**Automated workstation for preparing DNA sequencing libraries**

**Who and why**
- Public health laboratories prepare 24 samples at a time by hand. This ties up staff and risks mix-ups.
- They buy by tender, test each machine on delivery and maintain it with their own technicians.

**Work**
- An enclosed machine with 16 deck places.
- Pipettes up to 1000 µL singly, and up to 200 µL in eight wells at once.
- Seating eight tips takes 100 N.
- Carries plates and lids up to 0.3 kg.
- Separates magnetic beads.
- Shakes a warm plate at up to 1800 rpm.
- Cycles a plate up to 95 °C, at 2 K/s or faster.
- Keeps reagents at 4 °C.
- Crosses the deck in 2 s and meets well centres within 0.5 mm.

**Must fit**
- Tip racks: ANSI/SLAS footprint, 127.76 x 85.48 mm, 9 mm pitch. Tip sockets: 5.3 mm.
- Plates: 24 wells of 0.2 mL, 38 x 85.48 mm, 20.7 mm tall.
- One loading: at least 500 small tips, 80 large tips and 25 cold 2 mL tubes.

**Limits**
- 1050 mm wide, 800 mm deep, 1000 mm high, 150 kg.
- Staff can move it for cleaning without lifting it.
- 230 V, at most 1200 W, standard C14 mains inlet.

**Safety and hygiene**
- IEC 61010-1.
- Opening the enclosure stops motion and heating; reagents stay cold.
- HEPA-filtered air over the deck, and decontamination between runs.
- Surfaces withstand laboratory disinfectants.

**Supply**
- 150 machines a year.
- Middle price: tenders score cost and performance together.
- Wear parts come from more than one maker and change with hand tools.

## Design

**What sizes the machine**

The hardest push on the gantry is 100 N up through eight nozzles, 12.5 N a tip. The longest move is 640 mm in 2 s. At 150 machines a year, most pieces must come from plate, bar and sheet without tooling.

**1. The head moves and the deck stands still**

A deck about 900 mm wide sliding 640 mm under a fixed head would sweep 1540 mm; the limit is 1050. So an arm runs in X, and a head runs along it in Y.

An arm held only at the rear would leave the front open. With 100 N at the end of 560 mm, a 19.05 x 63.5 mm aluminium bar bends 0.21 mm. Carried at both ends it bends 0.013 mm, so there is an X beam at front and rear.

Twist matters more. The eight nozzles hang 146 mm beside the bar: 100 N x 0.146 m = 14.6 N m. Half goes each way: 7.3 N m x 280 mm / (26 GPa x 119,000 mm⁴) = 0.0007 rad, or 0.3 mm sideways at the tips, 404 mm below. This push comes only while tips are being seated. The head's weight twists the bar all the time, which teaching each place has to take up.

**2. Sixteen places, each within reach of its tool**

- Seven tip racks: six small (576 tips) and one large (96).
- Three cold blocks of ten 2 mL tubes.
- Shaker, plate stacker, magnet stand, cycler and cold sample block.
- One waste place, with a tip bin and a liquid trough.

The large tips' last row lies 1.5 mm inside the Y travel. That is the least margin on the deck.

**3. Belts across, screws down**

An 8 mm lead screw would need 3750 rpm for 500 mm/s in X, over a span of about 850 mm. Belts avoid that. Z has to push hard and hold, so it gets screws.

| Axis | Needs | Has |
|---|---|---|
| X | 14 kg (estimate) x 3 m/s² = 42 N, plus friction | 50 N rated; 1.9 N m motor, 11.5 mm pulley radius |
| Y | 10 kg (estimate) x 3 m/s² = 30 N, plus friction | 40 N rated; 0.5 N m motor |
| Z, eight channels | 100 N | 115 N rated; takes 0.29 N m of 0.5 at 50% efficiency |
| Pistons | eight tips off, at most about 100 N, plus springs and seal friction | 130 N rated; whether the 30 N left cover springs and seals is to be tested |
| Cycler lid | 80 N x 55 mm = 4.4 N m | 6 N m rated |

X takes 0.64/0.5 + 0.5/3 = 1.45 s. An 8 mm lead runs back under load, so each Z motor has a brake that closes without power. The eight channels' Z carriage sees 100 N x 55.5 mm = 5.6 N m in pitch and 100 N x 49.2 mm = 4.9 N m in yaw, which a long size 12 carriage takes easily.

**4. Three tools side by side**

One mount with exchangeable tools would need parking places on a full deck. Three like Z units, 45 mm apart, carry gripper, eight channels and single channel.

Liquid moves by air pistons; a water-filled system would bring tubing and carry-over. Eight 3 mm pistons deliver 200 µL in 28.3 mm, and one 7 mm piston delivers 1000 µL in 26 mm. The last 11.5 mm of the 43 mm stroke push the tips off, so ejection needs no motor of its own.

The gripper's 14 N is shared by two jaws. At 7 N each, 0.3 kg carried at 3 m/s² needs a friction coefficient of 0.22, which rubber pads exceed. Its motor has a brake, so a plate stays held without power.

**5. Heat and cold under the plates**

Peltier elements both heat and cool. In each station, four screws with disc springs press the block on two elements with 4 x 200 N = 800 N, or 0.25 MPa. A fixed spacer would let thickness tolerances set that pressure.

The cycler's aluminium block is light: 66 g, or 59 J/K. At 2 K/s it needs 118 W, and 24 full wells another 40 W; its elements draw up to 192 W. Cooling speed needs a test.

At 95 °C the wells hold about 0.108 MPa above ambient, over 510 mm², which lifts 55 N. The lid presses with 80 N (estimate). A sprung frame under the plate's skirt frees the wells as the lid opens, so the gripper need only carry.

**6. Shaking without spilling into the bearings**

A motor crank with 1.5 mm throw and two idle cranks keep the table parallel. A counterweight balances it. The hot stand's skirt laps over a kerb round the deck opening, so drips run on to the deck.

**7. A door that clears the screen**

The screen and buttons sit in a pod at the upper right. A door sliding up would hit it. The door swings up 85° instead, carried by two gas springs, and reaches about 425 mm into the aisle.

Panes and light strip are 4 mm hard-coated polycarbonate: it stops UV-C, alcohol can craze acrylic, and glass weighs twice as much. A UV lamp decontaminates the deck. An H13 filter in the ceiling supplies it with air.

**8. Stopping motion but keeping the cold**

Door switch and stop button open two relays in series. These feed the lamp, both foil heaters and every motor except the fans'. The Peltier stations have their own supply; with the relays open they can only cool.

The supplies give 600 + 350 = 950 W. At 88% efficiency they draw 1080 W.

**9. Air and cables**

Cooling air enters by a scoop open to the right. The fans blow down into a guide open to the rear, away from the intake.

Cables in the two drag chains are 3.5 mm or thinner and bend at 28 mm, 8 diameters. Each tool has a flat cable that rolls along the head cover.

**Making it**

- **Frame, arm, deck and tool plates:** 6061 aluminium, sawn or cut from stock and milled. Dowels set beam height and arm squareness.
- **Cabinet:** DC01 sheet, laser cut, bent and painted. Edges are rounded to 0.3 mm before painting.
- **Pod:** moulded PC-ABS with 3 mm walls and 1° draft; its recess, bosses and prop would be many pieces in sheet.
- **Liquid trough:** moulded polypropylene, without seams.
- **Sill ends:** printed PA12, since two small hollow shapes don't repay a mould.
- **Heat sinks:** sawn 6063 extrusions.
- **Nozzles and pistons:** turned stainless steel; pistons are ground for their seals.
- **Bought:** motors, rails, belts, bearings, chains, supplies, fans, filter, screen computer and levelling casters.

**Assembly and service**

1. Screw the air scoop, eight pillars and both sill ends to the base plate.
2. Build shaker, thermal stations and lid into the deck on the bench; lower it on to the pillars.
3. Fit sill, fan tray, posts and casters, then beams, liner, X rails, stops and electronics tray.
4. Build head and arm on the bench; set the arm on the X carriages.
5. Fit the belts and the Y chain.
6. Fit pod, door, side panels, ceiling, X chain, hood, mains inlet and rear panel.
7. Teach the 16 places; calibrate volumes and temperatures.

The rear panel comes off with only an earth wire attached. Bin and trough lift out.

**Check against the brief**

- **Size:** met; 945 x 710 x 887 mm of 1050 x 800 x 1000 mm, over screen, inlet and screw heads, door shut.
- **Mass:** estimated at 130 kg; to be weighed.
- **Moving it:** it rolls on six casters; their load rating and the push needed have to be checked.
- **Places, racks, plates and loading:** met; 16 places, 576 small tips for 500, 96 large for 80, 30 cold tubes for 25.
- **Volumes:** met by piston stroke, 28.3 and 26 mm of 29.5 mm; accuracy to be tested.
- **100 N on eight tips:** met; 115 N rated.
- **0.3 kg carried:** grip to be tested.
- **Bead separation, 1800 rpm, 95 °C, 2 K/s, 4 °C:** to be tested.
- **2 s crossing:** 1.45 s calculated; friction to be tested.
- **0.5 mm at the wells:** to be tested; twist takes 0.3 mm during tip pick-up.
- **230 V, 1200 W, C14:** met; about 1080 W.
- **Safe opening, IEC 61010-1:** switch and buttons are in the model, the relay circuit isn't yet. It must be drawn, then tested, with the arm's run-on and the hot surfaces within reach.
- **Filtered air and decontamination:** provided; to be tested.
- **Disinfectants:** to be tested on all surfaces, and on the polycarbonate's uncoated cut edges; its ageing under the UV lamp needs a test too.
- **Wear parts and hand tools:** met for belts, rails and O-rings, all of standard sizes and held by hex screws or, on the nozzles' noses, in open grooves; not shown for lead nuts, filter and UV tube, whose makers and fitting have to be settled; missed for the bearings of shaker and Z screws, which are pressed in. A hand-turned screw press with sleeves for them has to come with the machine, since in looser seats the shaker's turning load would make the outer rings creep. Its reach to every ring has to be tried, above all behind the drive crank's, where only 0.5 mm is open; creep at 1800 rpm, with the aluminium seats warm, needs a test. Second makers for the special motors are still to be found.
- **Upkeep by the laboratory's technicians:** missed for fans, sinks, shaker and cycler lid. They are served from below, so the machine must be raised for that work. It could fall on the technician, so a service lift with mechanical locks must come with it; rating and stability have to be worked out, and it adds to the price.
- **Price:** not costed; parts and labour at 150 machines a year must be, before release.

Weak spots still open:

- Nothing senses liquid level, pressure or a missing tip. The buyer has to say whether sensors must be added.
- All Peltier stations and their fans at full current take 24.75 A of a 25 A supply. That leaves no room for tolerances: the thermal boards must hold the sum lower, and heating and cooling be tested at that limit.

To the buyer: no service lift or bearing press goes with the model below yet. We won't release the machine for building until both do, and until the press reaches every ring.

design.py (build123d, millimetres) builds the pieces and their assembly, and ends with product, the parts list, where each made piece names the folder of its shop programs. Part 1 of 5:

FILE: design.py
"""Enclosed liquid handling workstation: an XY gantry with two pipettors and a plate gripper over a deck of 16 places."""

import math
from functools import cache

from build123d import *


X, Y, Z = Vector(1, 0, 0), Vector(0, 1, 0), Vector(0, 0, 1)
HERE, FLIP, CUT = Location(), Rot(180, 0, 0), Mode.SUBTRACT
UPRIGHT = (Align.CENTER, Align.CENTER, Align.MIN)

# Metric screws by diameter: pitch, tap drill, clearance hole, counterbore, cap head, key
PITCH = {2.5: 0.45, 3: 0.5, 4: 0.7, 5: 0.8, 6: 1, 8: 1.25, 12: 1.75}
CORE = {2.5: 2.05, 3: 2.5, 4: 3.3, 5: 4.2, 6: 5, 8: 6.8, 12: 10.2}
CLEAR = {2.5: 2.9, 3: 3.4, 4: 4.5, 5: 5.5, 6: 6.6, 8: 9}
SPOT = {2.5: 5.2, 3: 6.2, 4: 7.8, 5: 9.5, 6: 11, 8: 14}
CAP = {2.5: 4.5, 3: 5.5, 4: 7, 5: 8.5, 6: 10, 8: 13}
KEY = {2.5: 2, 3: 2.5, 4: 3, 5: 4, 6: 5, 8: 6}
CLINCH = {3: (4.2, 6.3, 1.5), 4: (5.4, 7.9, 2), 5: (6.4, 8.7, 2)}  # self-clinching nut: shank, body, height
STANDARD = {"Screw": "ISO4762", "Button screw": "ISO7380", "Flat screw": "ISO10642", "Set screw": "ISO4026", "Dowel": "ISO2338"}
POINT = math.tan(math.radians(31))  # a 118 degree drill's point, over its radius
GUIDE_HEAD = 5.5  # height of the head of a shoulder screw with a 4 shoulder

DRAFT = 1  # degrees, on mouldings
EDGE_BREAK = 0.3

# Stock thicknesses
THIN, STOUT, PANEL, BRACKET = 1.21, 1.52, 2.28, 3.04
PLATE_5, PLATE_6, PLATE_8, PLATE_10, PLATE_13, BAR_19 = 4.76, 6.35, 7.94, 9.53, 12.7, 19.05


def frame(at, z_dir, x_dir=None):
    return Location(Plane(origin=Vector(at), x_dir=x_dir, z_dir=z_dir))


def grid(xs, ys, zs):
    return [Vector(x, y, z) for x in xs for y in ys for z in zs]


def pair(size, middle=0):
    return middle - size, middle + size


def row(count, pitch, middle=0):
    return [middle + (k - (count - 1) / 2) * pitch for k in range(count)]


class Screws:
    """A set of like screws. seats: under the heads; way: where the shanks point; grip: what they pass before their thread;
    sunk: the counterbore's depth; frames: where the set stands in the product; nuts: the sheet that holds clinch nuts for it."""

    sets, count = [], {}

    def __init__(self, size, seats, way, grip, kind="Screw", sunk=0, frames=(HERE,), body="frame", nuts=0):
        self.d, self.length = (float(n) for n in size.lstrip("M").split("x"))
        self.seats, self.way, self.grip, self.sunk, self.nuts = [Vector(s) for s in seats], way, grip, sunk, nuts
        self.kind, self.size, self.piece, self.frames = kind, size, f"{kind} {size}", list(frames)
        self.bodies = [body] * len(self.frames) if isinstance(body, str) else body
        self.names = self.numbered(self.piece, len(self.frames) * len(self.seats))
        self.nut_piece = f"Clinch nut M{self.d:g}"
        self.nut_names = self.numbered(self.nut_piece, len(self.names)) if nuts else []
        Screws.sets.append(self)

    def numbered(self, piece, count):
        first = Screws.count.get(piece, 0)
        Screws.count[piece] = first + count
        return [f"{piece}-{first + k + 1}" for k in range(count)]

    def places(self, frames=(HERE,), down=0):
        """Each screw's axis, with z along the shank, so far down from its seat."""
        return [f * frame(seat + self.way * down, self.way) for f in frames for seat in self.seats]

    def of(self, *frames):
        return [name for k in frames for name in self.names[k * len(self.seats):(k + 1) * len(self.seats)]]


class Dowels(Screws):
    """A set of like pins. points: on the face that they are pressed into; way: into that face; out: how far they stand out of it."""

    def __init__(self, size, points, way, out, **where):
        super().__init__(size, [Vector(p) - way * out for p in points], way, out, "Dowel", **where)


# Cabinet, in the product's frame
SIDE, FRONT, REAR, SKIRT, ROOF, CORNER = 472.5, -345, 345, 72, 885, 45
INSIDE, WRAP = SIDE - PANEL, 469.7  # inner face of a side panel; half the width of what lies between the two
GROOVE_LOW, GROOVE_TOP, GROOVE_Y, GROOVE_FLOOR, BROW_R, BAND_R = 651, 690, -325, -321, 18, 15
SIDE_WINDOW, WINDOW_TOP, LEFT_SILL, RIGHT_SILL, WINDOW_R = 200, 790, 225, 346, 20
PANE, PANE_LAP = 4, 12
DOOR_X, DOOR_LOW, DOOR_TOP, DOOR_RIM, RIM_LOW = INSIDE - 2.1, 164, 612, 24, 212
WINDOW_X, WINDOW_LOW, WINDOW_HIGH, NOTCH_X, NOTCH_Z, NOTCH_R = 408, 196, 582, 179, 452, 45
POD_X, POD_LOW, POD_TOP, POD_R, POD_BACK, POD_WALL = 202, 478, 792, 25, -317, 3
DOOR_NOTCH_X, DOOR_NOTCH_Z = POD_X - 2, POD_LOW - 6
RECESS_X, RECESS_LOW, RECESS_TOP, RECESS, RECESS_SLOPE, RECESS_FILLET = (221, 451), 559, 775, 7, 25, POD_WALL / 2
SCREEN_AT, SCREEN, PICTURE, SCREEN_OUT = Vector(336, FRONT, 635), (255, 172), (217, 136), 15
BUTTON_Z, BUTTON_X, STATUS_X, STATUS_END, STATUS_H, STATUS_T = 517, (406, 440), (232, 386), 391, 6, 3
BUTTONS, BUTTON_STROKE = [frame((x, FRONT, BUTTON_Z), -Y, X) for x in BUTTON_X], 1.8
STRIP_X, LED_Z, LED_X = (-459, POD_X - 1), 671, (-440, 160)
LED_LEAD = frame((LED_X[1] + 8, GROOVE_FLOOR, LED_Z), Y)
SCOOP_Y, SCOOP_Z, SCOOP_R, SILL_TOP, UNDERCUT = -314, 131, 28, 162, 70  # finger scoop; top of the sill's ends; degrees of corner under sill and rear panel
HEEL_Z = SKIRT + CORNER * (1 - math.tan(math.radians(UNDERCUT / 2)))
TOE = CORNER * math.tan(math.radians(UNDERCUT / 2)) + 4
TOE_Y, TOE_Z = TOE * math.sin(math.radians(UNDERCUT)), HEEL_Z - TOE * math.cos(math.radians(UNDERCUT))
HOOD_REAR_Z = 832  # seam of hood and rear panel

# Frame
BASE_Z, BASE_X, BASE_Y, PILLAR_D, PILLAR_H = 82, 464, 312, 18, 56
BASE_TOP = BASE_Z + PLATE_13
DECK_LOW = BASE_TOP + PILLAR_H
DECK_Z, DECK_FRONT = DECK_LOW + PLATE_10, -308
PANEL_BOSS, DOOR_BOSS, POST_W, POST_H, POST_FRONT, POST_REAR = 10, 8, 50.8, 564, -285, 255.8
POST_OUT = INSIDE - PANEL_BOSS
POST_X, POST_IN, POST_Y = POST_OUT - BAR_19 / 2, POST_OUT - BAR_19, (POST_FRONT + POST_W / 2, POST_REAR - POST_W / 2)
POSTS = [Pos(s * POST_X, y, 0) * Rot(0, 0, 90 - 90 * s) for s in (-1, 1) for y in POST_Y]  # +x is a post's outer face
BEAM_LOW, BEAM_H, SHOULDER = 595, 63.5, 1
BEAM_Y, RAIL_SEAT = (POST_FRONT - BAR_19 / 2, POST_REAR + BAR_19 / 2), BEAM_LOW + BEAM_H - SHOULDER
BEAM_FRONT, BEAM_REAR = POST_FRONT - BAR_19, POST_REAR + BAR_19
TIE_H, TIE_Z, TIE_X = 41.275, 631.5, POST_IN + PLATE_13 / 2
BAR_Z, BAR_H, BAR_HOLES = 318.5, 50.8, [(y, z) for half, z in ((10, -2), (24, -10)) for y in pair(half)]
CASTERS = [(-393, -281, 160), (89, -281, -15), (393, -281, 60), (-393, 233, 160), (-89, 233, 160), (393, 233, 15)]  # x, y and where the wheel trails
SWIVELS = [Pos(x, y, 0) * Rot(0, 0, trail) for x, y, trail in CASTERS]
CASTER_WHEEL, CASTER_TREAD, CASTER_TRAIL = 50, 25, 36
PILLARS = [(-400, -190), (-400, 150), (-40, -262), (-190, 215), (130, 215), (400, 150), (400, -20), (250, -262)]
# The cooling air comes in from the right side, by a scoop that is shut to front and rear; a guide under the fans sends it out to the rear
DUCT_X, DUCT_Y, DUCT_Z, DUCT_SLOPE, DUCT_MOUTH, DUCT_LIP = (265, 436), (-200, -60), 29, 53, 455, 22
EXHAUST_X, EXHAUST_Y, EXHAUST_Z, EXHAUST_LIP = (-54, 304), (-38, 170), 50, 18
HATCH_X, HATCH_Y, HATCH_LAP = (-48, 298), (-42, 182), 14  # fans, sinks, shaker and lid are served from below
CEILING_Z, CEILING_FRONT, CEILING_SIDE, REAR_IN = 808, -340, 298, REAR - THIN
TRAY_X, TRAY_TOP, WING_Z = 385, 612, (120, 586)
TRAY_Y = BEAM_REAR + THIN
SHELF_Z, SHELF_Y = 681, (302, 336)
FILTER, FILTER_H, FILTER_Y, FILTER_RIM, FOAM, FOAM_GAP = (400, 250), 30, -30, 12, 5, 3.5  # foam above and below, squeezed 30%
FILTER_Z = CEILING_Z + THIN
FILTER_AT, FILTER_TOP, RIB_Y = Pos(0, FILTER_Y, FILTER_Z + FOAM_GAP), FILTER_Z + FILTER_H + 2 * FOAM_GAP, (-205, 125)
AIR_FANS = [Pos(x, FILTER_Y, FILTER_TOP + THIN) for x in pair(95)]
UV_AT = Pos(-20, -301, CEILING_Z)
# Foam strips part the work space from the room under the deck and from the roof space; they are squeezed 30 to 35%
SIDE_FOAM, HOOD_FOAM = (25, 14), (9, 6)  # width and thickness
DECK_SEAL_L, CEILING_SEAL_L, HOOD_SEAL_L = 563, 682, 912
DECK_SEALS, CEILING_SEALS = [[frame((s * (INSIDE - SIDE_FOAM[1] / 2), y + length / 2, z), X * s, Y) for s in (-1, 1)]
                             for y, length, z in ((DECK_FRONT, DECK_SEAL_L, DECK_Z - SIDE_FOAM[0] / 2), (CEILING_FRONT, CEILING_SEAL_L, CEILING_Z + SIDE_FOAM[0] / 2 - 3))]
HOOD_SEAL = frame((0, (CEILING_FRONT + FRONT + THIN) / 2, CEILING_Z + HOOD_FOAM[0]), -Y, X)

# Door: it swings up on two hidden pivots, and two gas springs carry it
PIVOT_Y, PIVOT_Z, DOOR_OPEN = -335, 600, 85
HINGE_X = (-DOOR_X + STOUT + DOOR_BOSS + 0.2 + PLATE_13 / 2, DOOR_NOTCH_X - STOUT - DOOR_BOSS - 0.2 - PLATE_13 / 2)
HINGES = [Pos(x, 0, 0) for x in HINGE_X]
STRUT_FOOT, STRUT_HEAD, STRUT_X, STRUT_EYE = Vector(0, -331, 190), Vector(0, -327, 450), DOOR_X - STOUT - DOOR_BOSS - 3.1, 5.6
STRUT_SHUT = (STRUT_HEAD - STRUT_FOOT).length
STRUT_OPEN = ((STRUT_HEAD - Vector(0, PIVOT_Y, PIVOT_Z)).rotate(Axis.X, -DOOR_OPEN) + Vector(0, PIVOT_Y, PIVOT_Z) - STRUT_FOOT).length
STRUT_OUT, STRUT_STROKE = math.ceil(10 * (STRUT_OPEN - STRUT_SHUT)) / 10, 170  # open, the springs are at their end and lift 1.4 times the door; shut, they lie just past centre
STRUTS = [frame(STRUT_HEAD + X * x, STRUT_FOOT - STRUT_HEAD, X) for x in pair(STRUT_X)]  # rod down
DOOR_BOSSES = [frame((-DOOR_X + STOUT, PIVOT_Y, PIVOT_Z), X), frame((DOOR_NOTCH_X - STOUT, PIVOT_Y, PIVOT_Z), -X), *[frame(STRUT_HEAD + X * s * (DOOR_X - STOUT), X * -s) for s in (-1, 1)]]
DOOR_BACK, FRAME_X, FRAME_TOP, LEDGE_X, LEDGE_Y, LEDGE_TOP = FRONT + STOUT, 440, 594, 445, -303, 180  # the ledge meets two buffers and the magnetic catch
DOOR_SWITCH_H = 13  # the switch and its magnet are equally high
DOOR_SWITCH, DOOR_MAGNET = Pos(-360, LEDGE_Y + 7, DECK_Z + THIN), Pos(-360, LEDGE_Y - 9, LEDGE_TOP - THIN - DOOR_SWITCH_H)
DOOR_CATCH = Pos(0, LEDGE_Y, DECK_Z + THIN)

POST_SCREWS = Screws("M8x30", grid([0], pair(13), [BASE_Z]), Z, PLATE_13, frames=POSTS)
PILLAR_FEET = Screws("M6x25", [(x, y, BASE_Z) for x, y in PILLARS], Z, PLATE_13)
PILLAR_HEADS = Screws("M6x16", [(x, y, DECK_Z - 6.2) for x, y in PILLARS], -Z, PLATE_10 - 6.2, sunk=6.2)
FRONT_TIES = Screws("M6x75", grid(pair(TIE_X), [BEAM_FRONT + 6.5], pair(10.5, TIE_Z)), Y, BAR_19 + POST_W - 6.5, sunk=6.5)
REAR_TIES = Screws("M6x75", grid(pair(TIE_X), [BEAM_REAR - 6.5], pair(10.5, TIE_Z)), -Y, BAR_19 + POST_W - 6.5, sunk=6.5)
FRONT_PINS, REAR_PINS = [Dowels("5x16", grid(pair(POST_X), [y], [BEAM_LOW + 11]), way, 8) for y, way in ((POST_FRONT, Y), (POST_REAR, -Y))]  # they set the beams' height
BAR_SCREWS = Screws("M4x16", grid([-BAR_19 / 2 - PLATE_6], pair(7), pair(15, BAR_Z)), X, PLATE_6, "Button screw", frames=POSTS[2:])
STRUT_PLATE_SCREWS = Screws("M5x16", grid([BAR_19 / 2 + PLATE_6], [0], pair(11, STRUT_FOOT.Z)), -X, PLATE_6, "Button screw", frames=POSTS[::2])
PANEL_SCREWS = Screws("M5x20", grid([5.5 - BAR_19 / 2], [0], (250, 570)), X, BAR_19 - 5.5, sunk=5.5, frames=POSTS)
CEILING_SCREWS = Screws("M5x8", grid([POST_OUT - THIN], pair(200), [842]), X, THIN, frames=[Rot(0, 0, 180), HERE])
PANEL_BOSSES = sorted((p * FLIP for s in (PANEL_SCREWS, CEILING_SCREWS) for p in s.places(s.frames, s.grip + PANEL_BOSS)), key=lambda p: p.position.X > 0)
DUCT_SCREWS = Screws("M4x10", grid([DUCT_X[0] - 13], pair(50, sum(DUCT_Y) / 2), [BASE_Z - THIN]) + grid([DUCT_X[1]], (DUCT_Y[0] - 13, DUCT_Y[1] + 13), [BASE_Z - THIN]), Z, THIN, "Button screw")
EXHAUST_SCREWS = Screws("M4x8", grid((EXHAUST_X[0] + 11.5, EXHAUST_X[1] - 11.5), pair(80, sum(EXHAUST_Y) / 2), [BASE_Z]), -Z, STOUT, "Button screw", nuts=THIN)
HATCH_SCREWS = Screws("M4x10", grid(row(3, 160, sum(HATCH_X) / 2), (HATCH_Y[0] - HATCH_LAP / 2, HATCH_Y[1] + HATCH_LAP / 2), [BASE_Z - STOUT]), Z, STOUT, "Button screw")
SILL_SCREWS = Screws("M4x10", grid(row(4, 210), [-297], [DECK_Z + THIN]), -Z, THIN, "Button screw")
SILL_ENDS = [Pos(x, 0, 0) for x in pair((WRAP + WINDOW_X + 0.5) / 2)]
SILL_END_SCREWS = Screws("M4x16", grid(pair(9), [-299], [BASE_TOP + 6]), -Z, 6, frames=SILL_ENDS)
DOOR_BUFFERS = Screws("M4x6", grid(pair(LEDGE_X - 10), [LEDGE_Y + 5], [DECK_Z]), -Z, 0, "Buffer")
LINER_FEET = Screws("M4x10", grid(row(4, 240), [POST_REAR + 10.5], [BASE_TOP + THIN]), -Z, THIN, "Button screw")
LINER_HEADS = Screws("M4x10", grid(row(4, 240), [POST_REAR + 10.5], [BEAM_LOW - THIN]), Z, THIN, "Button screw")
TRAY_FEET = Screws("M4x10", grid(row(3, 330), [BEAM_REAR + 13], [BASE_TOP + THIN]), -Z, THIN, "Button screw")
TRAY_HEADS = Screws("M4x10", grid(row(3, 330), [TRAY_Y], [604]), -Y, THIN, "Button screw")
REAR_SCREWS = Screws("M4x8", grid(pair(TRAY_X - 11), [REAR], row(3, 210, 353)), -Y, THIN, "Button screw", nuts=THIN)
REAR_TOP_SCREWS = Screws("M4x8", grid(row(3, 374), [REAR], [822]), -Y, THIN, "Button screw", nuts=THIN)
HOOD_SCREWS = Screws("M4x8", grid(pair(POST_OUT - 12), row(3, 250), [ROOF]), -Z, THIN, "Button screw", nuts=THIN)
SHELF_SCREWS = Screws("M4x8", grid(row(4, 240), [SHELF_Y[1] - 12], [FILTER_Z]), -Z, THIN, "Button screw", nuts=THIN)
FILTER_SCREWS = Screws("M4x8", grid(pair(FILTER[0] / 2 + 15), pair(70, FILTER_Y), [CEILING_Z]) + grid(row(3, 140), pair(FILTER[1] / 2 + 15, FILTER_Y), [CEILING_Z]), Z, THIN, "Button screw", nuts=THIN)
AIR_FAN_SCREWS = Screws("M4x30", grid(pair(52.5), pair(52.5), [25]), -Z, 25, "Button screw", frames=AIR_FANS, nuts=THIN)
UV_SCREWS = Screws("M4x8", grid(pair(120), [0], [THIN]), -Z, THIN, "Button screw", frames=[UV_AT])
HINGE_SCREWS = Screws("M6x25", [(0, BEAM_FRONT - 14, TIE_Z)], Y, 14, frames=HINGES)
BAND_SCREWS = Screws("M3x8", [(0, GROOVE_FLOOR, LED_Z)], Y, THIN, "Button screw", frames=HINGES)
DOOR_PIVOTS = Screws("M5x20", [(0, 0, DOOR_BOSS + 13.1)], -Z, 13.1, "Pivot screw", frames=DOOR_BOSSES[:2], body="door")
STRUT_HEAD_PINS = Screws("M5x13", [(0, 0, DOOR_BOSS + 6.1)], -Z, 6.1, "Pivot screw", frames=DOOR_BOSSES[2:], body="door")
STRUT_FOOT_PINS = Screws("M5x15", [(0, 0, 8.1)], -Z, 8.1, "Pivot screw", frames=[frame(STRUT_FOOT + X * s * POST_OUT, X * -s) for s in (-1, 1)])
POD_SCREWS = Screws("M4x20", grid((232, 412), [POST_FRONT - 4.5], (607, 641)), -Y, BAR_19 - 4.5, sunk=4.5)
SCREEN_SCREWS = Screws("M4x10", grid(pair(37.5, SCREEN_AT.X), [FRONT + RECESS + POD_WALL], pair(37.5, SCREEN_AT.Z)), -Y, POD_WALL, "Button screw")  # VESA 75
DOOR_SWITCH_SCREWS = Screws("M3x14", grid(pair(11), [0], [6]), -Z, 6 + THIN, sunk=7, frames=[DOOR_SWITCH])
DOOR_CATCH_SCREWS = Screws("M3x10", grid(pair(12), [6.9], [3]), -Z, 3 + THIN, frames=[DOOR_CATCH])

# Bought guides by size. Rail: width, height, hole pitch, counterbore depth. Carriage: top, underside, width, length, block, holes along and across, thread depth
RAIL = {15: (15, 10, 40, 4.5), 12: (12, 8, 25, 4.5), 9: (9, 6.5, 20, 3.5)}
CARRIAGE = {15: (16, 4, 32, 42.1, 26.7, 20, 25, 4), 12: (13, 3, 27, 45.4, 32.4, 20, 20, 3.5), 9: (10, 2, 20, 28.9, 18.9, 10, 15, 3)}
# NEMA motor faces: side, hole pitch, pilot, screw, depth of the holes
NEMA = {23: (56.4, 47.14, 38.1, 5, 5), 17: (42.3, 31, 22, 3, 4.5), 11: (28, 23, 22, 2.5, 2.5)}
# Belts: pitch, width, teeth of the pulleys, back and land from the pitch line, tooth height
X_BELT, Y_BELT = (3, 15, 24, 0.8, 0.38, 1.15), (2, 10, 20, 0.38, 0.25, 0.7)
PULLEY_HUB, PULLEY_FLANGE = 7.5, 1.2
RUBBERS = {"Buffer": (10, 12.5), "Bumper": (15, 15)}  # diameter and length
ON_PAD = Pos(0, 0, PLATE_6)  # a pad brings a home sensor near what it senses
CHAIN_W, X_CHAIN_H, Y_CHAIN_H, CHAIN_R, CHAIN_LINK, CHAIN_END = 26, 15, 10, 28, 20, 28  # no cable in a chain is thicker than 3.5, so none bends at less than 8 d


def rail_holes(size, length):
    return row(int((length - 10) // RAIL[size][2]) + 1, RAIL[size][2])


def rail_screws(size, length, screw, frames, body="frame"):
    grip = RAIL[size][1] - RAIL[size][3]
    return Screws(screw, grid(rail_holes(size, length), [0], [grip]), -Z, grip, frames=frames, body=body)


def carriage_screws(size, screw, plate, frames, body):
    """Screws through so thick a plate into a carriage, sunk so that they end 0.5 short of its holes' floor."""
    top, along, across, deep = CARRIAGE[size][0], *CARRIAGE[size][5:]
    grip = min(plate, float(screw.split("x")[1]) - deep + 0.5)
    return Screws(screw, grid(pair(along / 2), pair(across / 2), [top + grip]), -Z, grip, sunk=plate - grip, frames=frames, body=body)


def motor_screws(size, screw, plate, frames, body, sunk=0):
    return Screws(screw, grid(pair(NEMA[size][1] / 2), pair(NEMA[size][1] / 2), [plate - sunk]), -Z, plate - sunk, sunk=sunk, frames=frames, body=body)


def belt_radius(belt):
    return belt[0] * belt[2] / (2 * math.pi)


def belt_middle(belt):
    """From the end of a pulley's hub to the middle of its belt."""
    return PULLEY_HUB + PULLEY_FLANGE + (belt[1] + 1.3) / 2


# X axis. The arm's pieces are drawn about the middle of the head
HEAD_X, HEAD_Y, X_TRAVEL, Y_ENDS = -152, -163, 640, (-202, 158)
ARM, HEAD = Pos(HEAD_X, 0, 0), Pos(HEAD_X, HEAD_Y, 0)
X_BLOCK_AT, X_RAIL_L = (-15, 50), 760
X_RAILS = [Pos(sum(X_BLOCK_AT) / 2, y, RAIL_SEAT) for y in BEAM_Y]
X_BLOCKS = [Pos(x, y, RAIL_SEAT) for y in BEAM_Y for x in X_BLOCK_AT]
FOOT_Z = RAIL_SEAT + CARRIAGE[15][0]
FOOT_TOP, FOOT_LEFT, FOOT_HALF = FOOT_Z + PLATE_13, -32, 16.5
X_BELT_Y, X_MOTOR_X, X_CENTRES, DRIVE_PLATE_Y = 308, 425, 849, (258, 338)
X_MOTOR = frame((X_MOTOR_X, X_BELT_Y, BEAM_LOW - PLATE_6), Z, -Y)
X_PULLEY = X_MOTOR * Pos(0, 0, PLATE_6 + 0.5)
X_BELT_Z = X_PULLEY.position.Z + belt_middle(X_BELT)
X_IDLER = Pos(X_MOTOR_X - X_CENTRES, X_BELT_Y, BEAM_LOW)
X_BELT_BACK, HANGER_X = X_BELT_Y - belt_radius(X_BELT) - X_BELT[3], (4, 44)
X_CHAIN_Y, X_CHAIN_BEND, X_CHAIN_FIXED, X_CHAIN_END = 318, -345, -62, 20
X_CHAIN_Z = SHELF_Z + THIN
X_CHAIN = Pos(X_CHAIN_BEND, X_CHAIN_Y, X_CHAIN_Z)

# Y axis
Y_BEAM_X, Y_BEAM_ENDS, Y_RAIL_Z, Y_RAIL_L, Y_BLOCK_AT, TONGUE, TONGUE_X = 95, (-281, 252), 642, 500, (-35, 45), 94, 84
Y_SEAT, Y_BEAM_RIGHT = Y_BEAM_X + 0.5, Y_BEAM_X + BAR_19
Y_RAIL = frame((Y_SEAT, (sum(Y_ENDS) + sum(Y_BLOCK_AT)) / 2, Y_RAIL_Z), -X, Y)
Y_BLOCKS = [frame((Y_SEAT, y, Y_RAIL_Z), -X, Y) for y in Y_BLOCK_AT]
# End stops: rubbers meet the feet and the Y carriages end on, and take a crash at full speed within 4.5, with the carriages still on their rails
X_STOP, STOP_TOE, Y_STOP = (10, 30), (26, 8), (PLATE_10, 48, 11.11)
X_STOPS = [Pos(x, y, RAIL_SEAT) for y in BEAM_Y for x in (FOOT_LEFT - X_TRAVEL / 2 - RUBBERS["Bumper"][1] - X_STOP[0], Y_BEAM_RIGHT + X_TRAVEL / 2 + RUBBERS["Bumper"][1])]
Y_STOPS = [frame((Y_BEAM_X, end + at + s * (CARRIAGE[15][3] / 2 + RUBBERS["Buffer"][1]), Y_RAIL_Z), -X, Y * -s) for end, at, s in zip(Y_ENDS, Y_BLOCK_AT, (-1, 1))]
Y_MOTOR_Y, Y_CENTRES, Y_BELT_Z, Y_BRACKET_X, Y_BRACKET_TOP, Y_TRAY_Z = 271, 565, 712, 87, 754, 733
Y_BRACKET_IN, Y_IDLER_Y, IDLER_TOE = Y_BRACKET_X + BRACKET, Y_MOTOR_Y - Y_CENTRES, 66
Y_MOTOR = frame((Y_BRACKET_X, Y_MOTOR_Y, Y_BELT_Z), X, Y)
Y_PULLEY = Y_MOTOR * Pos(0, 0, BRACKET + 0.5)
Y_BELT_X, Y_BELT_BACK = Y_PULLEY.position.X + belt_middle(Y_BELT), Y_BELT_Z - belt_radius(Y_BELT) - Y_BELT[3]
Y_IDLER = frame((Y_BRACKET_IN, Y_IDLER_Y, Y_BELT_Z), X, Y)
Y_CHAIN_X, Y_CHAIN_BEND, Y_CHAIN_FIXED, Y_CHAIN_END = 107, -198, 18, 28
Y_CHAIN_Z = Y_TRAY_Z + THIN
Y_CHAIN = Pos(Y_CHAIN_X, Y_CHAIN_BEND, Y_CHAIN_Z) * Rot(0, 0, 90)
X_SENSOR = frame((-X_TRAVEL / 2 + HANGER_X[0] - 8, BEAM_REAR, 636), Y, X)
Y_SENSOR = frame((Y_BEAM_X, Y_ENDS[0] - 50, 617), -X, Y)
Y_SENSOR_LEAD = Y_SENSOR.position + Vector(0, 36, 3)

X_RAIL_SCREWS = rail_screws(15, X_RAIL_L, "M3x12", X_RAILS)
X_STOP_SCREWS = Screws("M4x16", grid((-9, -20), [0], [STOP_TOE[1]]), -Z, STOP_TOE[1], frames=X_STOPS)
X_BUMPERS = [Screws("M4x6", [(x, 0, (FOOT_Z + FOOT_TOP) / 2 - RAIL_SEAT)], way, 0, "Bumper", frames=X_STOPS[k::2]) for k, (x, way) in enumerate(((X_STOP[0], -X), (0, X)))]
X_BLOCK_PINS = Dowels("3x12", grid(X_BLOCK_AT, [BEAM_Y[1] + CARRIAGE[15][2] / 2 + 1.5], [FOOT_Z]), Z, 5, frames=[ARM], body="arm")  # they lie against the rear carriages, and square the arm
X_BLOCK_SCREWS = carriage_screws(15, "M3x8", PLATE_13, [ARM * f for f in X_BLOCKS], "arm")
X_MOTOR_SCREWS = Screws("M5x12", grid(pair(NEMA[23][1] / 2), pair(NEMA[23][1] / 2), [-5]), Z, 5, frames=[X_MOTOR])
X_MOTOR_PLATE_SCREWS = Screws("M5x16", grid(pair(18, X_MOTOR_X - 6), [BEAM_Y[1] + 1], [BEAM_LOW - PLATE_6]), Z, PLATE_6)
X_IDLER_PLATE_SCREWS = Screws("M5x16", grid(pair(18, X_IDLER.position.X + 6), [BEAM_Y[1] + 1], [BEAM_LOW - PLATE_6]), Z, PLATE_6)
X_IDLER_SCREW = Screws("M5x35", [(0, 0, 29)], -Z, 29, frames=[X_IDLER])
X_PULLEY_SCREW = Screws("M4x4", [(0, 7.5, PULLEY_HUB / 2)], -Y, 0, "Set screw", frames=[X_PULLEY], body="x rotor")
HANGER_SCREWS = Screws("M4x16", grid(pair(12, sum(HANGER_X) / 2), [X_BELT_BACK - PLATE_13 / 2], [FOOT_TOP - 4.5]), -Z, PLATE_13 - 4.5, sunk=4.5, frames=[ARM], body="arm")
X_CLAMP_SCREWS = Screws("M3x12", grid(pair(12, sum(HANGER_X) / 2), [X_BELT_BACK + 6], pair(11.5, X_BELT_Z)), -Y, 6, frames=[ARM], body="arm")
Y_BEAM_SCREWS = Screws("M6x25", [(Y_BEAM_X + BAR_19 / 2, end + s * y, FOOT_TOP) for end, s in zip(Y_BEAM_ENDS, (1, -1)) for y in (14, 60)], -Z, PLATE_13, frames=[ARM], body="arm")
Y_BEAM_PINS = Dowels("5x16", [(Y_BEAM_X + BAR_19 / 2, end + s * y, FOOT_Z) for end, s in zip(Y_BEAM_ENDS, (1, -1)) for y in (26, TONGUE - 8)], -Z, 8, frames=[ARM], body="arm")
Y_RAIL_SCREWS = rail_screws(15, Y_RAIL_L, "M3x12", [ARM * Y_RAIL], "arm")
Y_STOP_SCREWS = Screws("M3x14", grid([-Y_STOP[0] / 2], pair(19.5), [Y_STOP[2] - 3.2]), -Z, Y_STOP[2] - 3.2, sunk=3.2, frames=[ARM * f for f in Y_STOPS], body="arm")
Y_BUFFERS = Screws("M4x6", grid([0], pair(13), [7]), -X, 0, "Buffer", frames=[ARM * f for f in Y_STOPS], body="arm")
Y_MOTOR_BRACKET_SCREWS = Screws("M4x12", grid([Y_BEAM_X + 10], pair(14, Y_MOTOR_Y), [FOOT_TOP + BRACKET]), -Z, BRACKET, frames=[ARM], body="arm")
Y_IDLER_BRACKET_SCREWS = Screws("M4x12", grid([IDLER_TOE + 8], pair(7.5, Y_IDLER_Y), [FOOT_TOP + BRACKET]), -Z, BRACKET, frames=[ARM], body="arm")  # open from above with the belt on
Y_MOTOR_SCREWS = motor_screws(17, "M3x6", BRACKET, [ARM * Y_MOTOR], "arm")
Y_IDLER_SCREW = Screws("M5x30", [(0, 0, 22)], -Z, 22, frames=[ARM * Y_IDLER], body="arm", nuts=BRACKET)
Y_PULLEY_SCREW = Screws("M3x4", [(0, 6, PULLEY_HUB / 2)], -Y, 0, "Set screw", frames=[ARM * Y_PULLEY], body="y rotor")
Y_TRAY_SCREWS = Screws("M3x6", grid([Y_BRACKET_IN + THIN], (*pair(8, Y_IDLER_Y), *pair(8, Y_MOTOR_Y - 8)), [Y_TRAY_Z + 11]), -X, THIN, "Button screw", frames=[ARM], body="arm")
X_CHAIN_BRACKET_SCREWS = Screws("M4x10", grid([X_CHAIN_END - CHAIN_END / 2], (267, 280), [FOOT_TOP + STOUT]), -Z, STOUT, "Button screw", frames=[ARM], body="arm")
X_CHAIN_FOOT = Screws("M3x8", grid(pair(6, X_CHAIN_FIXED - CHAIN_END / 2), [X_CHAIN_Y], [X_CHAIN_Z + 2]), -Z, 2, "Button screw", nuts=THIN)
X_CHAIN_HEAD = Screws("M3x8", grid(pair(6, X_CHAIN_END - CHAIN_END / 2), [X_CHAIN_Y], [X_CHAIN_Z + 2 * CHAIN_R + 2]), -Z, 2, "Button screw", frames=[ARM], body="arm", nuts=STOUT)
Y_CHAIN_FOOT = Screws("M3x8", grid([Y_CHAIN_X], pair(6, Y_CHAIN_FIXED - CHAIN_END / 2), [Y_CHAIN_Z + 2]), -Z, 2, "Button screw", frames=[ARM], body="arm", nuts=THIN)
Y_CHAIN_HEAD = Screws("M3x8", grid([Y_CHAIN_X], pair(6, Y_CHAIN_END - CHAIN_END / 2), [Y_CHAIN_Z + 2 * CHAIN_R + 2]), -Z, 2, "Button screw", frames=[HEAD], body="head", nuts=STOUT)
X_SENSOR_SCREW = Screws("M3x10", [(0, 0, 4)], -Z, 4, sunk=3, frames=[X_SENSOR])
Y_SENSOR_SCREW = Screws("M3x16", [(0, 0, PLATE_6 + 4)], -Z, PLATE_6 + 4, sunk=3, frames=[ARM * Y_SENSOR], body="arm")

# Head, drawn about its middle in x and the tools' line in y
COVER_X, COVER_FRONT, COVER_LOW, COVER_TOP, COVER_R, COVER_NOTCH = 112, -72, 349, 762, 15, 604
COVER_IN = COVER_X - STOUT
BACK_Y, BACK_LOW, DECK_OF_HEAD = 79, 352, 665  # back plate's front face and lower edge, top plate's underside
BACK_REAR, HEAD_TOP = BACK_Y + PLATE_8, DECK_OF_HEAD + PLATE_6
CHEEK_OUT = Y_SEAT - CARRIAGE[15][0]
CHEEK_IN, CHEEK_LOW = CHEEK_OUT - PLATE_8, 540
Y_CLAMP_Y, LEAD_Y = -30, 25

# Three like Z units: gripper, eight channels, single channel
Z_X, Z_TRAVEL, Z_BELOW_TOP, Z_LEAD, Z_RAIL_L, Z_SCREW_L = row(3, 45, 7.5), 178, (100, 30, 30), 8, 234, 268
Z_BETWEEN = row(2, 45, Z_X[1])
Z_BODIES = ["gripper", "eight", "single"]
Z_HIGH = DECK_OF_HEAD - 13 - CARRIAGE[12][3] / 2  # middle of a slide at the top of its travel
Z_SEAT = BACK_Y + SHOULDER  # each rail lies against one side of a milled seat
SLIDE_W, SLIDE_H, SLIDE_FRONT, SLIDE_BACK = 27, 45, 44, Z_SEAT - CARRIAGE[12][0]
Z_SCREW_Y = (SLIDE_FRONT + SLIDE_BACK) / 2
Z_RAILS = [frame((x, Z_SEAT, Z_HIGH - Z_TRAVEL / 2), -Y, Z) for x in Z_X]
SLIDES = [Pos(x, 0, Z_HIGH - down) for x, down in zip(Z_X, Z_BELOW_TOP)]
Z_BLOCK = frame((0, Z_SEAT, 0), -Y, Z)
Z_MOTORS = [frame((x, Z_SCREW_Y, HEAD_TOP), -Z, -X) for x in Z_X]
Z_NUT, Z_NUT_SIZE = Pos(0, Z_SCREW_Y, SLIDE_H / 2), (8, 10.2, 10, 22, 3.5, 8, 4, 3.5)  # screw, barrel and its length, flange and its height, hole circle radius, holes and their size
BEARING_BAR_Z = (405, 417)
Z_BEARINGS = [Pos(x, Z_SCREW_Y, BEARING_BAR_Z[1] - 5) for x in Z_X]
Z_SENSORS, TOOL_REAR = [frame((x - 18.5, BACK_Y, Z_HIGH + 20), -Y, -Z) for x in Z_X], BACK_Y - 8.5  # each sees the rear edge of its tool's plate, whose face lies against the carriage's side

# Pipettors, drawn about the piston motor's axis and the nozzles' ends
TOOL_X, NOZZLE_X, NOZZLE_PITCH, SLIDE_OVER_NOZZLE = 15, -8, 9, 247  # ANSI/SLAS 4 well pitch
ON_SLIDE = Pos(TOOL_X + PLATE_13 + SLIDE_W / 2, 0, SLIDE_OVER_NOZZLE)
PIPETTORS = [s * ON_SLIDE.inverse() for s in SLIDES[1:]]
CHANNELS, PISTON_D, BLOCK_HALF = (row(8, NOZZLE_PITCH), [0]), (3, 7), (40, 25)
BLOCK_LOW, BLOCK_TOP, STROKE, EJECT, BLOW_OUT = 14, 67, 43, 11.5, 2
RAM_UP, PLATE_FOOT = BLOW_OUT + EJECT, BLOCK_LOW + 12  # 200 and 1000 microlitres take 28.3 and 26 of the 29.5 above; with tips seated, the plate's foot is 4.7 over the trough
SEAL_PLATE, RAM_SEAT = 3, TOOL_X + SHOULDER
SEAL_TOP, RAM_H, RAM_X, PISTON_L, PISTON_GRIP, PISTON_LEAD = BLOCK_TOP + SEAL_PLATE, 30, RAM_SEAT - CARRIAGE[9][0], 57, 8, 2
RAM_Z, RAM_BLOCK_Y, RAM_BLOCK_Z = SEAL_TOP + RAM_UP, 27, 19
MOUNT_Z, MOUNT_T, MOUNT_HALF = SEAL_TOP + STROKE + RAM_BLOCK_Z + CARRIAGE[9][3] / 2, 8, 24
P_RAIL_L, P_SCREW_L, SMALL_MOTOR_L = 72, 68, 51
P_RAIL = frame((RAM_SEAT, RAM_BLOCK_Y, MOUNT_Z - 0.5 - P_RAIL_L / 2), -X, Z)
P_BLOCK = frame((RAM_SEAT, RAM_BLOCK_Y, RAM_Z + RAM_BLOCK_Z), -X, Z)
P_MOTOR, P_NUT, P_NUT_SIZE = frame((0, 0, MOUNT_Z + MOUNT_T), -Z, -X), Pos(0, 0, RAM_Z + RAM_H), (5, 8, 7, 19, 3, 7, 2, 2.9)
P_SENSOR = frame((TOOL_X, -20, MOUNT_Z - 8), -X, -Z)
ROD_AT, SPRING_SEAT, ROD_L, SPRING_D, SPRING_WIRE = grid([1.5], pair(11), [0]), 40, SEAL_TOP + EJECT - GUIDE_HEAD - BLOCK_LOW, 6.5, 0.6
MOUNT_NOSE, MOUNT_LEAD = -44, Vector(11, -30, MOUNT_Z)  # the mount's nose holds the flat cable clear of ram and block; the sensor's lead comes up through a sleeve in it
NOSE_GROOVE, NOZZLE_BORE, NOZZLE_NECK, NOZZLE_KEY_L = 3.6, 1.5, 3.1, 3
SEAL_CORD, NOZZLE_THREAD, NOSE_D, NOSE_L, NOZZLE_D, NOSE_RINGS = 1, 6, 5.2, 9.5, 5.9, (3, 7.5)
GLAND = (0.85, 1.1)  # a piston's ring is squeezed 15% across, which makes it 1.11 long: it bears on floor and seal plate, and can't shuttle

# Gripper, in the head's frame
GRIP_FACE = Z_X[0] - SLIDE_W / 2 - PLATE_6
GRIP_LOW, GRIP_TOP, GRIP_HALF, GRIP_RAIL_Z, GRIP_RAIL_L = 313, 376, 66, 326, 116
JAW_AT, JAW_TRAVEL, FINGER_Y, FINGER_LEFT, FINGER_LOW, FOOT_LOW, FOOT_W, PAD = 44, 15, 61.8, -103, 258, 250, 13, 3
WEB_X, RACK_Z = GRIP_FACE - CARRIAGE[9][0], 346
MODULE, PINION_TEETH, RACK_L, RACK_W, GRIP_REACH, GRIP_MOUNT_Z = 0.8, 18, 66, PLATE_8, 30, 363
RACK_GAPS, PINION_FACE, PINION_H, PINION_HUB = range(-10, 4), (0.5, 8.5), 16, 11
PINION_X, PINION_R = GRIP_FACE - GRIP_REACH, MODULE * PINION_TEETH / 2
RACK_BACK = PINION_R - MODULE + PLATE_10
GRIP_RAIL = frame((GRIP_FACE, 0, GRIP_RAIL_Z), -X, Y)
JAW_BLOCKS = [frame((GRIP_FACE, y, GRIP_RAIL_Z), -X, Y) for y in pair(JAW_AT)]
PINION = Pos(PINION_X, 0, RACK_Z)
RACKS = [PINION, PINION * Rot(0, 0, 180)]
GRIP_MOUNT = Pos(PINION_X, 0, GRIP_MOUNT_Z - MOUNT_Z)
GRIP_MOTOR = GRIP_MOUNT * P_MOTOR
GRIP_SENSOR = frame((GRIP_FACE, -37, RACK_Z + 5), -X, -Y)  # it sees the back of the front rack
PAD_D, FINGER_TOE = 7, 7  # the pad sits on the foot's toe, so that a plate and its lid rise inside the cover, 3 clear of its wall
PAD_AT = Vector(FINGER_LEFT + FOOT_W + FINGER_TOE - PAD_D / 2 - 0.5, 0, FOOT_LOW + 4.5)
GRIP_PADS = [frame(PAD_AT + Y * s * (FINGER_Y - PANEL), Y * s) for s in (-1, 1)]

# A flat cable rolls in a U between each tool and the cover's wall, which guides it; both its ends are clamped
FLAT, FLAT_CLAMP, FLAT_SCREWS, LEAD_SLOT = (16, 1), (28, 8, 3), 21, (136, 12)  # width and thickness; a clamp's sizes and the pitch of its screws; the slot in the top plate
MOUNT_CLAMP = frame((0, MOUNT_NOSE, MOUNT_Z + MOUNT_T / 2), -Y, X)
TOOL_CLAMPS = [frame((GRIP_FACE, 51, 488), -X, Y), *[p * MOUNT_CLAMP for p in PIPETTORS]]
HEAD_CLAMPS = [frame((-92, TOOL_CLAMPS[0].position.Y, DECK_OF_HEAD), -Z, Y), *[frame((p.position.X, -50, DECK_OF_HEAD), -Z, X) for p in PIPETTORS]]
LEAD_GUARD = Pos(-26, LEAD_Y, DECK_OF_HEAD)

ON_HEAD = dict(frames=[HEAD], body="head")
ON_SLIDES = dict(frames=[HEAD * s for s in SLIDES], body=Z_BODIES)
ON_PIPETTORS = dict(frames=[HEAD * p for p in PIPETTORS], body=Z_BODIES[1:])
Y_BLOCK_SCREWS = carriage_screws(15, "M3x8", PLATE_8, [HEAD * f for f in Y_BLOCKS], "head")
Y_BLOCK_PINS = Dowels("3x12", grid([CHEEK_OUT], Y_BLOCK_AT, [Y_RAIL_Z + CARRIAGE[15][2] / 2 + 1.5]), -X, 5, **ON_HEAD)  # they lie on the carriages, and set the head upright
CHEEK_PINS = Dowels("3x12", grid([CHEEK_OUT - PLATE_8 / 2], [BACK_Y], (570, 640)), -Y, 5.5, **ON_HEAD)
TOP_PINS = Dowels("3x12", grid(pair(72), [BACK_Y + PLATE_8 / 2], [DECK_OF_HEAD]), -Z, 5.5, **ON_HEAD)
BEARING_BAR_PINS = Dowels("3x12", grid(Z_X[::2], [BACK_Y], [sum(BEARING_BAR_Z) / 2]), -Y, 5.5, **ON_HEAD)
BACK_SCREWS = Screws("M4x12", grid([CHEEK_OUT - PLATE_8 / 2], [BACK_REAR - 4.2], (552, 588, 620)), -Y, PLATE_8 - 4.2, sunk=4.2, **ON_HEAD)
TOP_BACK_SCREWS = Screws("M4x14", grid((-95, *Z_BETWEEN), [BACK_Y + PLATE_8 / 2], [HEAD_TOP]), -Z, PLATE_6, **ON_HEAD)
TOP_CHEEK_SCREWS = Screws("M4x10", grid([CHEEK_OUT - PLATE_8 / 2], (-56, -8), [HEAD_TOP - 4.2]), -Z, PLATE_6 - 4.2, sunk=4.2, **ON_HEAD)
Z_RAIL_SCREWS = rail_screws(12, Z_RAIL_L, "M3x10", [HEAD * f for f in Z_RAILS], "head")
Z_STOPS = Dowels("6x18", grid(pair((Z_TRAVEL + CARRIAGE[12][3]) / 2 + 3), [-10], [SHOULDER]), -Z, 11, frames=[HEAD * f for f in Z_RAILS], body="head")
Z_BLOCK_SCREWS = carriage_screws(12, "M3x20", SLIDE_BACK - SLIDE_FRONT, [HEAD * s * Z_BLOCK for s in SLIDES], Z_BODIES)
Z_MOTOR_SCREWS = motor_screws(17, "M3x10", PLATE_6, [HEAD * f for f in Z_MOTORS], "head")
Z_NUT_SCREWS = Screws("M3x8", [Vector(8, 0, 3.5).rotate(Axis.Z, a) + Z_NUT.position for a in (45, 135, 225, 315)], -Z, 3.5, **ON_SLIDES)
TOOL_SCREWS = Screws("M4x12", grid([-SLIDE_W / 2 - PLATE_6], pair(6, Z_SCREW_Y), (0, -17.5)), X, PLATE_6, sunk=PLATE_13 - PLATE_6, **ON_SLIDES)
TOOL_PINS = Dowels("3x8", grid([-SLIDE_W / 2], [Z_SCREW_Y], (3.5, -19)), X, 3.5, **ON_SLIDES)
BEARING_BAR_SCREWS = Screws("M4x12", grid(Z_BETWEEN, [BACK_REAR - 4.2], [sum(BEARING_BAR_Z) / 2]), -Y, PLATE_8 - 4.2, sunk=4.2, **ON_HEAD)
Z_SENSOR_SCREWS = Screws("M3x10", [(0, 0, 4)], -Z, 4, sunk=3, frames=[HEAD * f for f in Z_SENSORS], body="head")
Y_CLAMP_BLOCK_SCREWS = Screws("M4x12", grid([65.5], pair(8, Y_CLAMP_Y), [HEAD_TOP + 6]), -Z, 6, sunk=Y_BELT_BACK - HEAD_TOP - 6, **ON_HEAD)
Y_CLAMP_SCREWS = Screws("M3x12", grid(pair(8.5, Y_BELT_X), pair(8, Y_CLAMP_Y), [Y_BELT_BACK + 6]), -Z, 6, **ON_HEAD)
Y_CHAIN_BRACKET_SCREWS = Screws("M4x8", grid([65.5], pair(7, Y_CHAIN_END - CHAIN_END / 2), [HEAD_TOP + STOUT]), -Z, STOUT, "Button screw", **ON_HEAD)
COVER_LEFT_SCREWS = Screws("M3x8", grid([-COVER_X], [BACK_Y + PLATE_8 / 2], (372, 590)), X, STOUT, "Button screw", **ON_HEAD)
COVER_RIGHT_SCREWS = Screws("M3x8", grid([COVER_X], [BACK_Y + PLATE_8 / 2], (372, 590)), -X, STOUT, "Button screw", **ON_HEAD)
COVER_FRONT_SCREWS = Screws("M3x8", grid((-70, 20), [COVER_FRONT], [DECK_OF_HEAD + PLATE_6 / 2]), Y, STOUT, "Button screw", **ON_HEAD)
HEAD_CLAMP_SCREWS, TOOL_CLAMP_SCREWS = [Screws("M3x8", grid(pair(FLAT_SCREWS / 2), [0], [FLAT_CLAMP[2]]), -Z, FLAT_CLAMP[2], "Button screw", frames=[HEAD * f for f in at], body=body)
                                        for at, body in ((HEAD_CLAMPS, "head"), (TOOL_CLAMPS, Z_BODIES))]

CYLINDER_SCREWS = Screws("M3x16", grid([TOOL_X + PLATE_13 - 3.2], pair(19.5), (34, 58)), -X, PLATE_13 - 3.2, sunk=3.2, **ON_PIPETTORS)
CYLINDER_PINS = Dowels("3x12", grid([TOOL_X], [0], (32, 60)), -X, 5.5, **ON_PIPETTORS)
MOUNT_SCREWS = Screws("M3x16", grid([TOOL_X + PLATE_13 - 3.2], pair(19.5), [MOUNT_Z + MOUNT_T / 2]), -X, PLATE_13 - 3.2, sunk=3.2, **ON_PIPETTORS)
SEAL_SCREWS = [Screws("M3x8", grid([-1], ys, [SEAL_TOP]), -Z, SEAL_PLATE, "Flat screw", frames=[HEAD * p], body=body) for ys, p, body in zip(((-35, -20, 20, 35), (-20, 20)), PIPETTORS, Z_BODIES[1:])]
P_RAIL_SCREWS = rail_screws(9, P_RAIL_L, "M3x8", [HEAD * p * P_RAIL for p in PIPETTORS], Z_BODIES[1:])
RAM_SCREWS = carriage_screws(9, "M3x16", RAM_X + TOOL_X, [HEAD * p * P_BLOCK for p in PIPETTORS], ["eight ram", "single ram"])
P_MOTOR_SCREWS = motor_screws(11, "M2.5x10", MOUNT_T, [HEAD * f * P_MOTOR for f in (*PIPETTORS, GRIP_MOUNT)], ["eight", "single", "gripper"])
P_NUT_SCREWS = Screws("M2.5x8", grid([0], pair(7), [RAM_Z + RAM_H + 3]), -Z, 3, frames=ON_PIPETTORS["frames"], body=["eight ram", "single ram"])

EJECTOR_RODS = Screws("M3x65", [p + Z * (BLOCK_LOW + ROD_L) for p in ROD_AT], -Z, ROD_L, "Guide screw", frames=ON_PIPETTORS["frames"], body=["eight ejector", "single ejector"])
P_SENSOR_SCREWS = Screws("M3x10", [(0, 0, 4)], -Z, 4, sunk=3, frames=[HEAD * p * P_SENSOR for p in PIPETTORS], body=Z_BODIES[1:])

JAWS = ["front jaw", "rear jaw"]
GRIP_RAIL_SCREWS = rail_screws(9, GRIP_RAIL_L, "M3x8", [HEAD * GRIP_RAIL], "gripper")
JAW_STOPS = Screws("M3x6", grid(pair(JAW_AT + (CARRIAGE[9][3] + CAP[3]) / 2), [-7.5], [0]), -Z, 0, frames=[HEAD * GRIP_RAIL], body="gripper")
FINGER_SCREWS = carriage_screws(9, "M3x5", PANEL, [HEAD * f for f in JAW_BLOCKS], JAWS)
RACK_SCREWS = Screws("M3x8", grid([PINION_R + 4], (-53, -46), [-PANEL]), Z, PANEL, frames=[HEAD * f for f in RACKS], body=JAWS)
RACK_PINS = Dowels("3x24", grid(pair(RACK_BACK + 1.53), [0], [MOUNT_Z]), Z, 16, frames=[HEAD * GRIP_MOUNT], body="gripper")  # the racks run on them, which sets the mesh
GRIP_SENSOR_SCREW = Screws("M3x16", [(0, 0, PLATE_6 + 4)], -Z, PLATE_6 + 4, sunk=3, frames=[HEAD * GRIP_SENSOR], body="gripper")
GRIP_MOUNT_SCREWS = Screws("M3x10", grid([GRIP_REACH + PLATE_6 - 3.2], pair(19.5), [MOUNT_Z + MOUNT_T / 2]), -X, PLATE_6 - 3.2, sunk=3.2, frames=[HEAD * GRIP_MOUNT], body="gripper")
PINION_SCREW = Screws("M3x3", [(0, 5, 12)], -Y, 0, "Set screw", frames=[HEAD * PINION], body="grip rotor")

# Deck: 16 places, each drawn about its middle on the deck's top
COLUMNS, ROWS = (-284, -122), row(4, 103, -29.5)
# Places 1 to 7. The two at the front serve the eight channels, and the last holds 1000 microlitre tips
NESTS = [Pos(x, y, DECK_Z) for x, y in (*[(COLUMNS[0], y) for y in ROWS], (27, -200), *[(COLUMNS[1], y) for y in ROWS[2:]])]
REAGENTS = [Pos(x, ROWS[r], DECK_Z) for x, r in ((-5, 2), (71, 2), (-5, 3))]  # 8 to 10
SHAKER, STACKER, MAGNET = Pos(139, ROWS[3], DECK_Z), Pos(-101, ROWS[1], DECK_Z), Pos(10, ROWS[1], DECK_Z)  # 11 to 13
CYCLER, SAMPLES = [Pos(215, y, DECK_Z) for y in ROWS[2:]]  # 14 and 15
BIN_X, BIN_Y, BIN_TOP, BIN_NOTCH, TROUGH_X, TROUGH_Y, TROUGH_TOP = (154, 426), (-225, -52), 292, (-207, -132, 273), (110, 151.5), (-225, -72), 259  # 16
BIN_TAB = (60, 5)
BIN_PINS = [*[(x, y) for x in (130, 180, 400) for y in (BIN_Y[0] - 3, (BIN_Y if x > BIN_X[0] else TROUGH_Y)[1] + 3)], (TROUGH_X[0] - 3, -120), (BIN_X[0] - 3, -61), (BIN_X[1] + 3, -150)]
COOLERS = [*REAGENTS, SAMPLES]
STATIONS = [*COOLERS, CYCLER]
*SINK_FANS, CYCLER_FAN = [Pos(f.position.X, f.position.Y, BASE_Z) for f in STATIONS]  # they blow down and out, so no air rises past the deck
SMALL_FAN, LARGE_FAN = (60, 50, 26), (92, 82.5, 35)  # side, pitch of the holes, hub
SLAS, NEST, NEST_FLOOR, NEST_H, RACK_H, TALL_RACK_H, TIP_COLLAR = (127.76, 85.48), (136, 94), 11, 15, 62, 99, 13  # ANSI/SLAS 1 footprint
NEST_POCKET, NEST_LEAD = [side / 2 + 0.3 for side in SLAS], 1  # half sizes; the standard's largest footprint is 0.5 over
NEST_PINS, DOWEL, DOWEL_L, DOWEL_IN = grid(pair(56), [26], [0]), 4, 16, 9  # a round pin and a diamond pin
WELLS, WELL_BODY, WELL_TOP, WELL_PLATE = grid(row(3, 9), row(8, 9), [0]), (15, 38), 18, (38, 85.48)
WELL_TIP, WELL_R, WELL_CONE, WELL_D = 5, 1.6, 17.5, 6  # 0.2 mL tube: its tip over the deck and the tip's radius, its cone in degrees, its mouth
MAGNETS = grid(pair(4.5), row(4, 18), [WELL_TOP - 8])
# Half sizes of a station, of its hole in the deck and of its block's flange
STATION, STATION_HOLE, BLOCK_FLANGE, FLANGE_TOP, COLLAR_H, PELTIER, PELTIER_T, PELTIER_Y, PELTIER_GASKET = (36, 50), (24, 46.5), (22, 43), 2, 8, 40, 4, pair(22), 3
# A sink hangs on its screws and meets no stop: four disc springs at 200 N press collar, seal, block and elements on it, whatever their thickness,
# and the foam between sink and deck takes up the rest. The elements are greased on both faces
COLLAR_SEAL, COLLAR_GAP, SINK_FOAM, SINK_TOP, DISC_SEAT, DISC, DISC_TRAVEL = 2, 1.6, 3, -PLATE_10 - 2, 3.2, (4.2, 8, 0.4, 0.6), 0.15  # DIN 2093 A 8: bore, outside, thickness, height
REBATE, COLLAR_FOAM = (2.5, 1.4), 2  # round a collar's foot, for a closed-cell gasket that is squeezed 30%
SINK_BASE, SINK_FIN, SINK_FINS, FIN_T, FIN_PITCH, SINK_LEAD, SLEEVE = 7, 31, 9, 2, 8.75, Vector(21.9, 0, 0), (4.1, 4.6)
# The cycler's block is light, and its elements stand on a pedestal of a larger sink, whose fins run across those of its neighbour: 3 K/s down and 4 up
CYCLER_SINK_L, CYCLER_FINS, PEDESTAL, PEDESTAL_TOP, CYCLER_LEAD = 150, 14, (23, 43.5), -3, Vector(18, 0, 0)
CYCLER_PITCH, CYCLER_LOW = (2 * STATION[1] - FIN_T) / (CYCLER_FINS - 1), PEDESTAL_TOP + PELTIER_T
CYCLER_BODY, CYCLER_FLANGE_TOP, CYCLER_TOP, CYCLER_COLLAR_H = (12.8, 35.3), 3.5, 16, 11
ELEMENT_SEATS = [*[f * Pos(0, 0, SINK_TOP) for f in COOLERS], CYCLER * Pos(0, 0, PEDESTAL_TOP)]
LEADS = [SINK_LEAD] * len(COOLERS) + [CYCLER_LEAD]
FIN_GAP, FIN_W, FIN_H, FIN_FOOT = 19.5, 29, 52, 20
GUIDES = [f * Rot(0, 0, a) for f in (STACKER, MAGNET) for a in (0, 180)]
PCR_PLATES = [STACKER, MAGNET, SAMPLES, CYCLER]
DOWELS, DIAMOND_PINS = [f.position + NEST_PINS[0] for f in NESTS] + [Vector(x, y, DECK_Z) for x, y in BIN_PINS], [f.position + NEST_PINS[1] for f in NESTS]
SIDE_PROBES = [frame((BLOCK_FLANGE[0], y, (SINK_TOP + PELTIER_T + FLANGE_TOP) / 2), -X) for y in (0, 7)]  # thermistor and thermal fuse
CYCLER_PROBES = [frame((x, 0, CYCLER_LOW), Z) for x in pair(4.5)]
THERMISTORS, THERMAL_FUSES = [[*[f * side for f in COOLERS], CYCLER * below] for side, below in zip(SIDE_PROBES, CYCLER_PROBES)]

# Shaker
ORBIT, SHAKER_FLOOR, SHAKER_LOW, SHAKER_HALF, SHAKER_WALL, TABLE, TABLE_Z = 1.5, -23.5, -31.5, (38, 44), 27, (21.5, 49), (-8, -1)
IDLE_CRANKS = [Pos(10, y, 0) for y in pair(30)]
CRANK_PINS = [f * Pos(ORBIT, 0, 0) for f in (HERE, *IDLE_CRANKS)]
CRANK_LOW, CRANK_HUB, WEIGHT_D, WEIGHT_FLAT, WEIGHT_Z, JOURNAL, JOURNAL_L, CRANK_SHOULDER, CRANK_WEB = -22, 14, 44, 7.5, (-15.5, TABLE_Z[0] - 0.5), 5.005, 5, 7, 11
SHAKER_MOTOR, HOT_STAND = Pos(0, 0, SHAKER_LOW), Pos(ORBIT, 0, 6)  # the stand sits on ceramic spacers, which keep its heat from the bearings
# A kerb rings the table's hole in the deck, and the stand's roof and skirt lap over it: splashes run off on to the deck, and spills stay outside
SHAKER_PLAY, KERB_W, STAND_ROOF, STAND_SKIRT, HEATER_LEAD = ORBIT + 1, 3, 2, (1.5, 4.5), Vector(ORBIT - 12, 42, TABLE_Z[0])  # the skirt's wall and depth
STAND_HALF, STAND_FOOT = 50, 6

# Cycler lid
RIM_Z, LID_HINGE, LID_LEFT, LID_HALF, LID_T, LID_OPEN, LID_POST = WELL_TIP + 20.7, Vector(55, 0, 41), -26, 49, 16, 100, PLATE_10  # a 0.2 mL plate is 20.7 tall
MAT, MAT_SQUEEZE, MAT_BACK = 3, 0.4, 1  # the gripper lays a sealing lid on each plate that is cycled; a spare one waits on the stacker
SEALING_LIDS = [STACKER * Pos(0, 0, RIM_Z), CYCLER * Pos(0, 0, RIM_Z - MAT_SQUEEZE)]
LID_FACE = RIM_Z - MAT_SQUEEZE + MAT + MAT_BACK
LID_LOW = LID_FACE + PLATE_5
LID_POSTS = [Pos(LID_HINGE.X, s * (LID_HALF + 0.5), 0) * Rot(0, 0, 90 - 90 * s) for s in (-1, 1)]  # +y is a post's outer side
LID_MOTOR = frame(LID_HINGE + Y * (LID_HALF + 0.5 + LID_POST), -Y, X)
LID_SPRINGS, LID_PLAY, LID_LEAD = grid([0], pair(28), [LID_LOW]), 1, Vector(10, 0, 0)
LID_SPRING_D, LID_WIRE, LID_SPRING_L = 9.5, 1.2, 10.5  # shut, the springs press the wells with 80 N; their vapour lifts 55 N at 95 C
# Plate lifter: a sprung frame under the plate's skirt. The lid holds it down; as the lid opens, 37 N break the wells out of their cones, which hold with 10 to 19 N
SKIRT_Z, LIFTER, LIFTER_HOLE, LIFTER_X, LIFTER_SHOULDER = RIM_Z - 8.3, (34, 42.5), (14, 36.5), 29.5, 8
LIFTER_LOW, LIFT, LIFT_SPRINGS = SKIRT_Z - BRACKET, CYCLER_COLLAR_H + LIFTER_SHOULDER - SKIRT_Z, grid(pair(LIFTER_X), pair(20), [2])
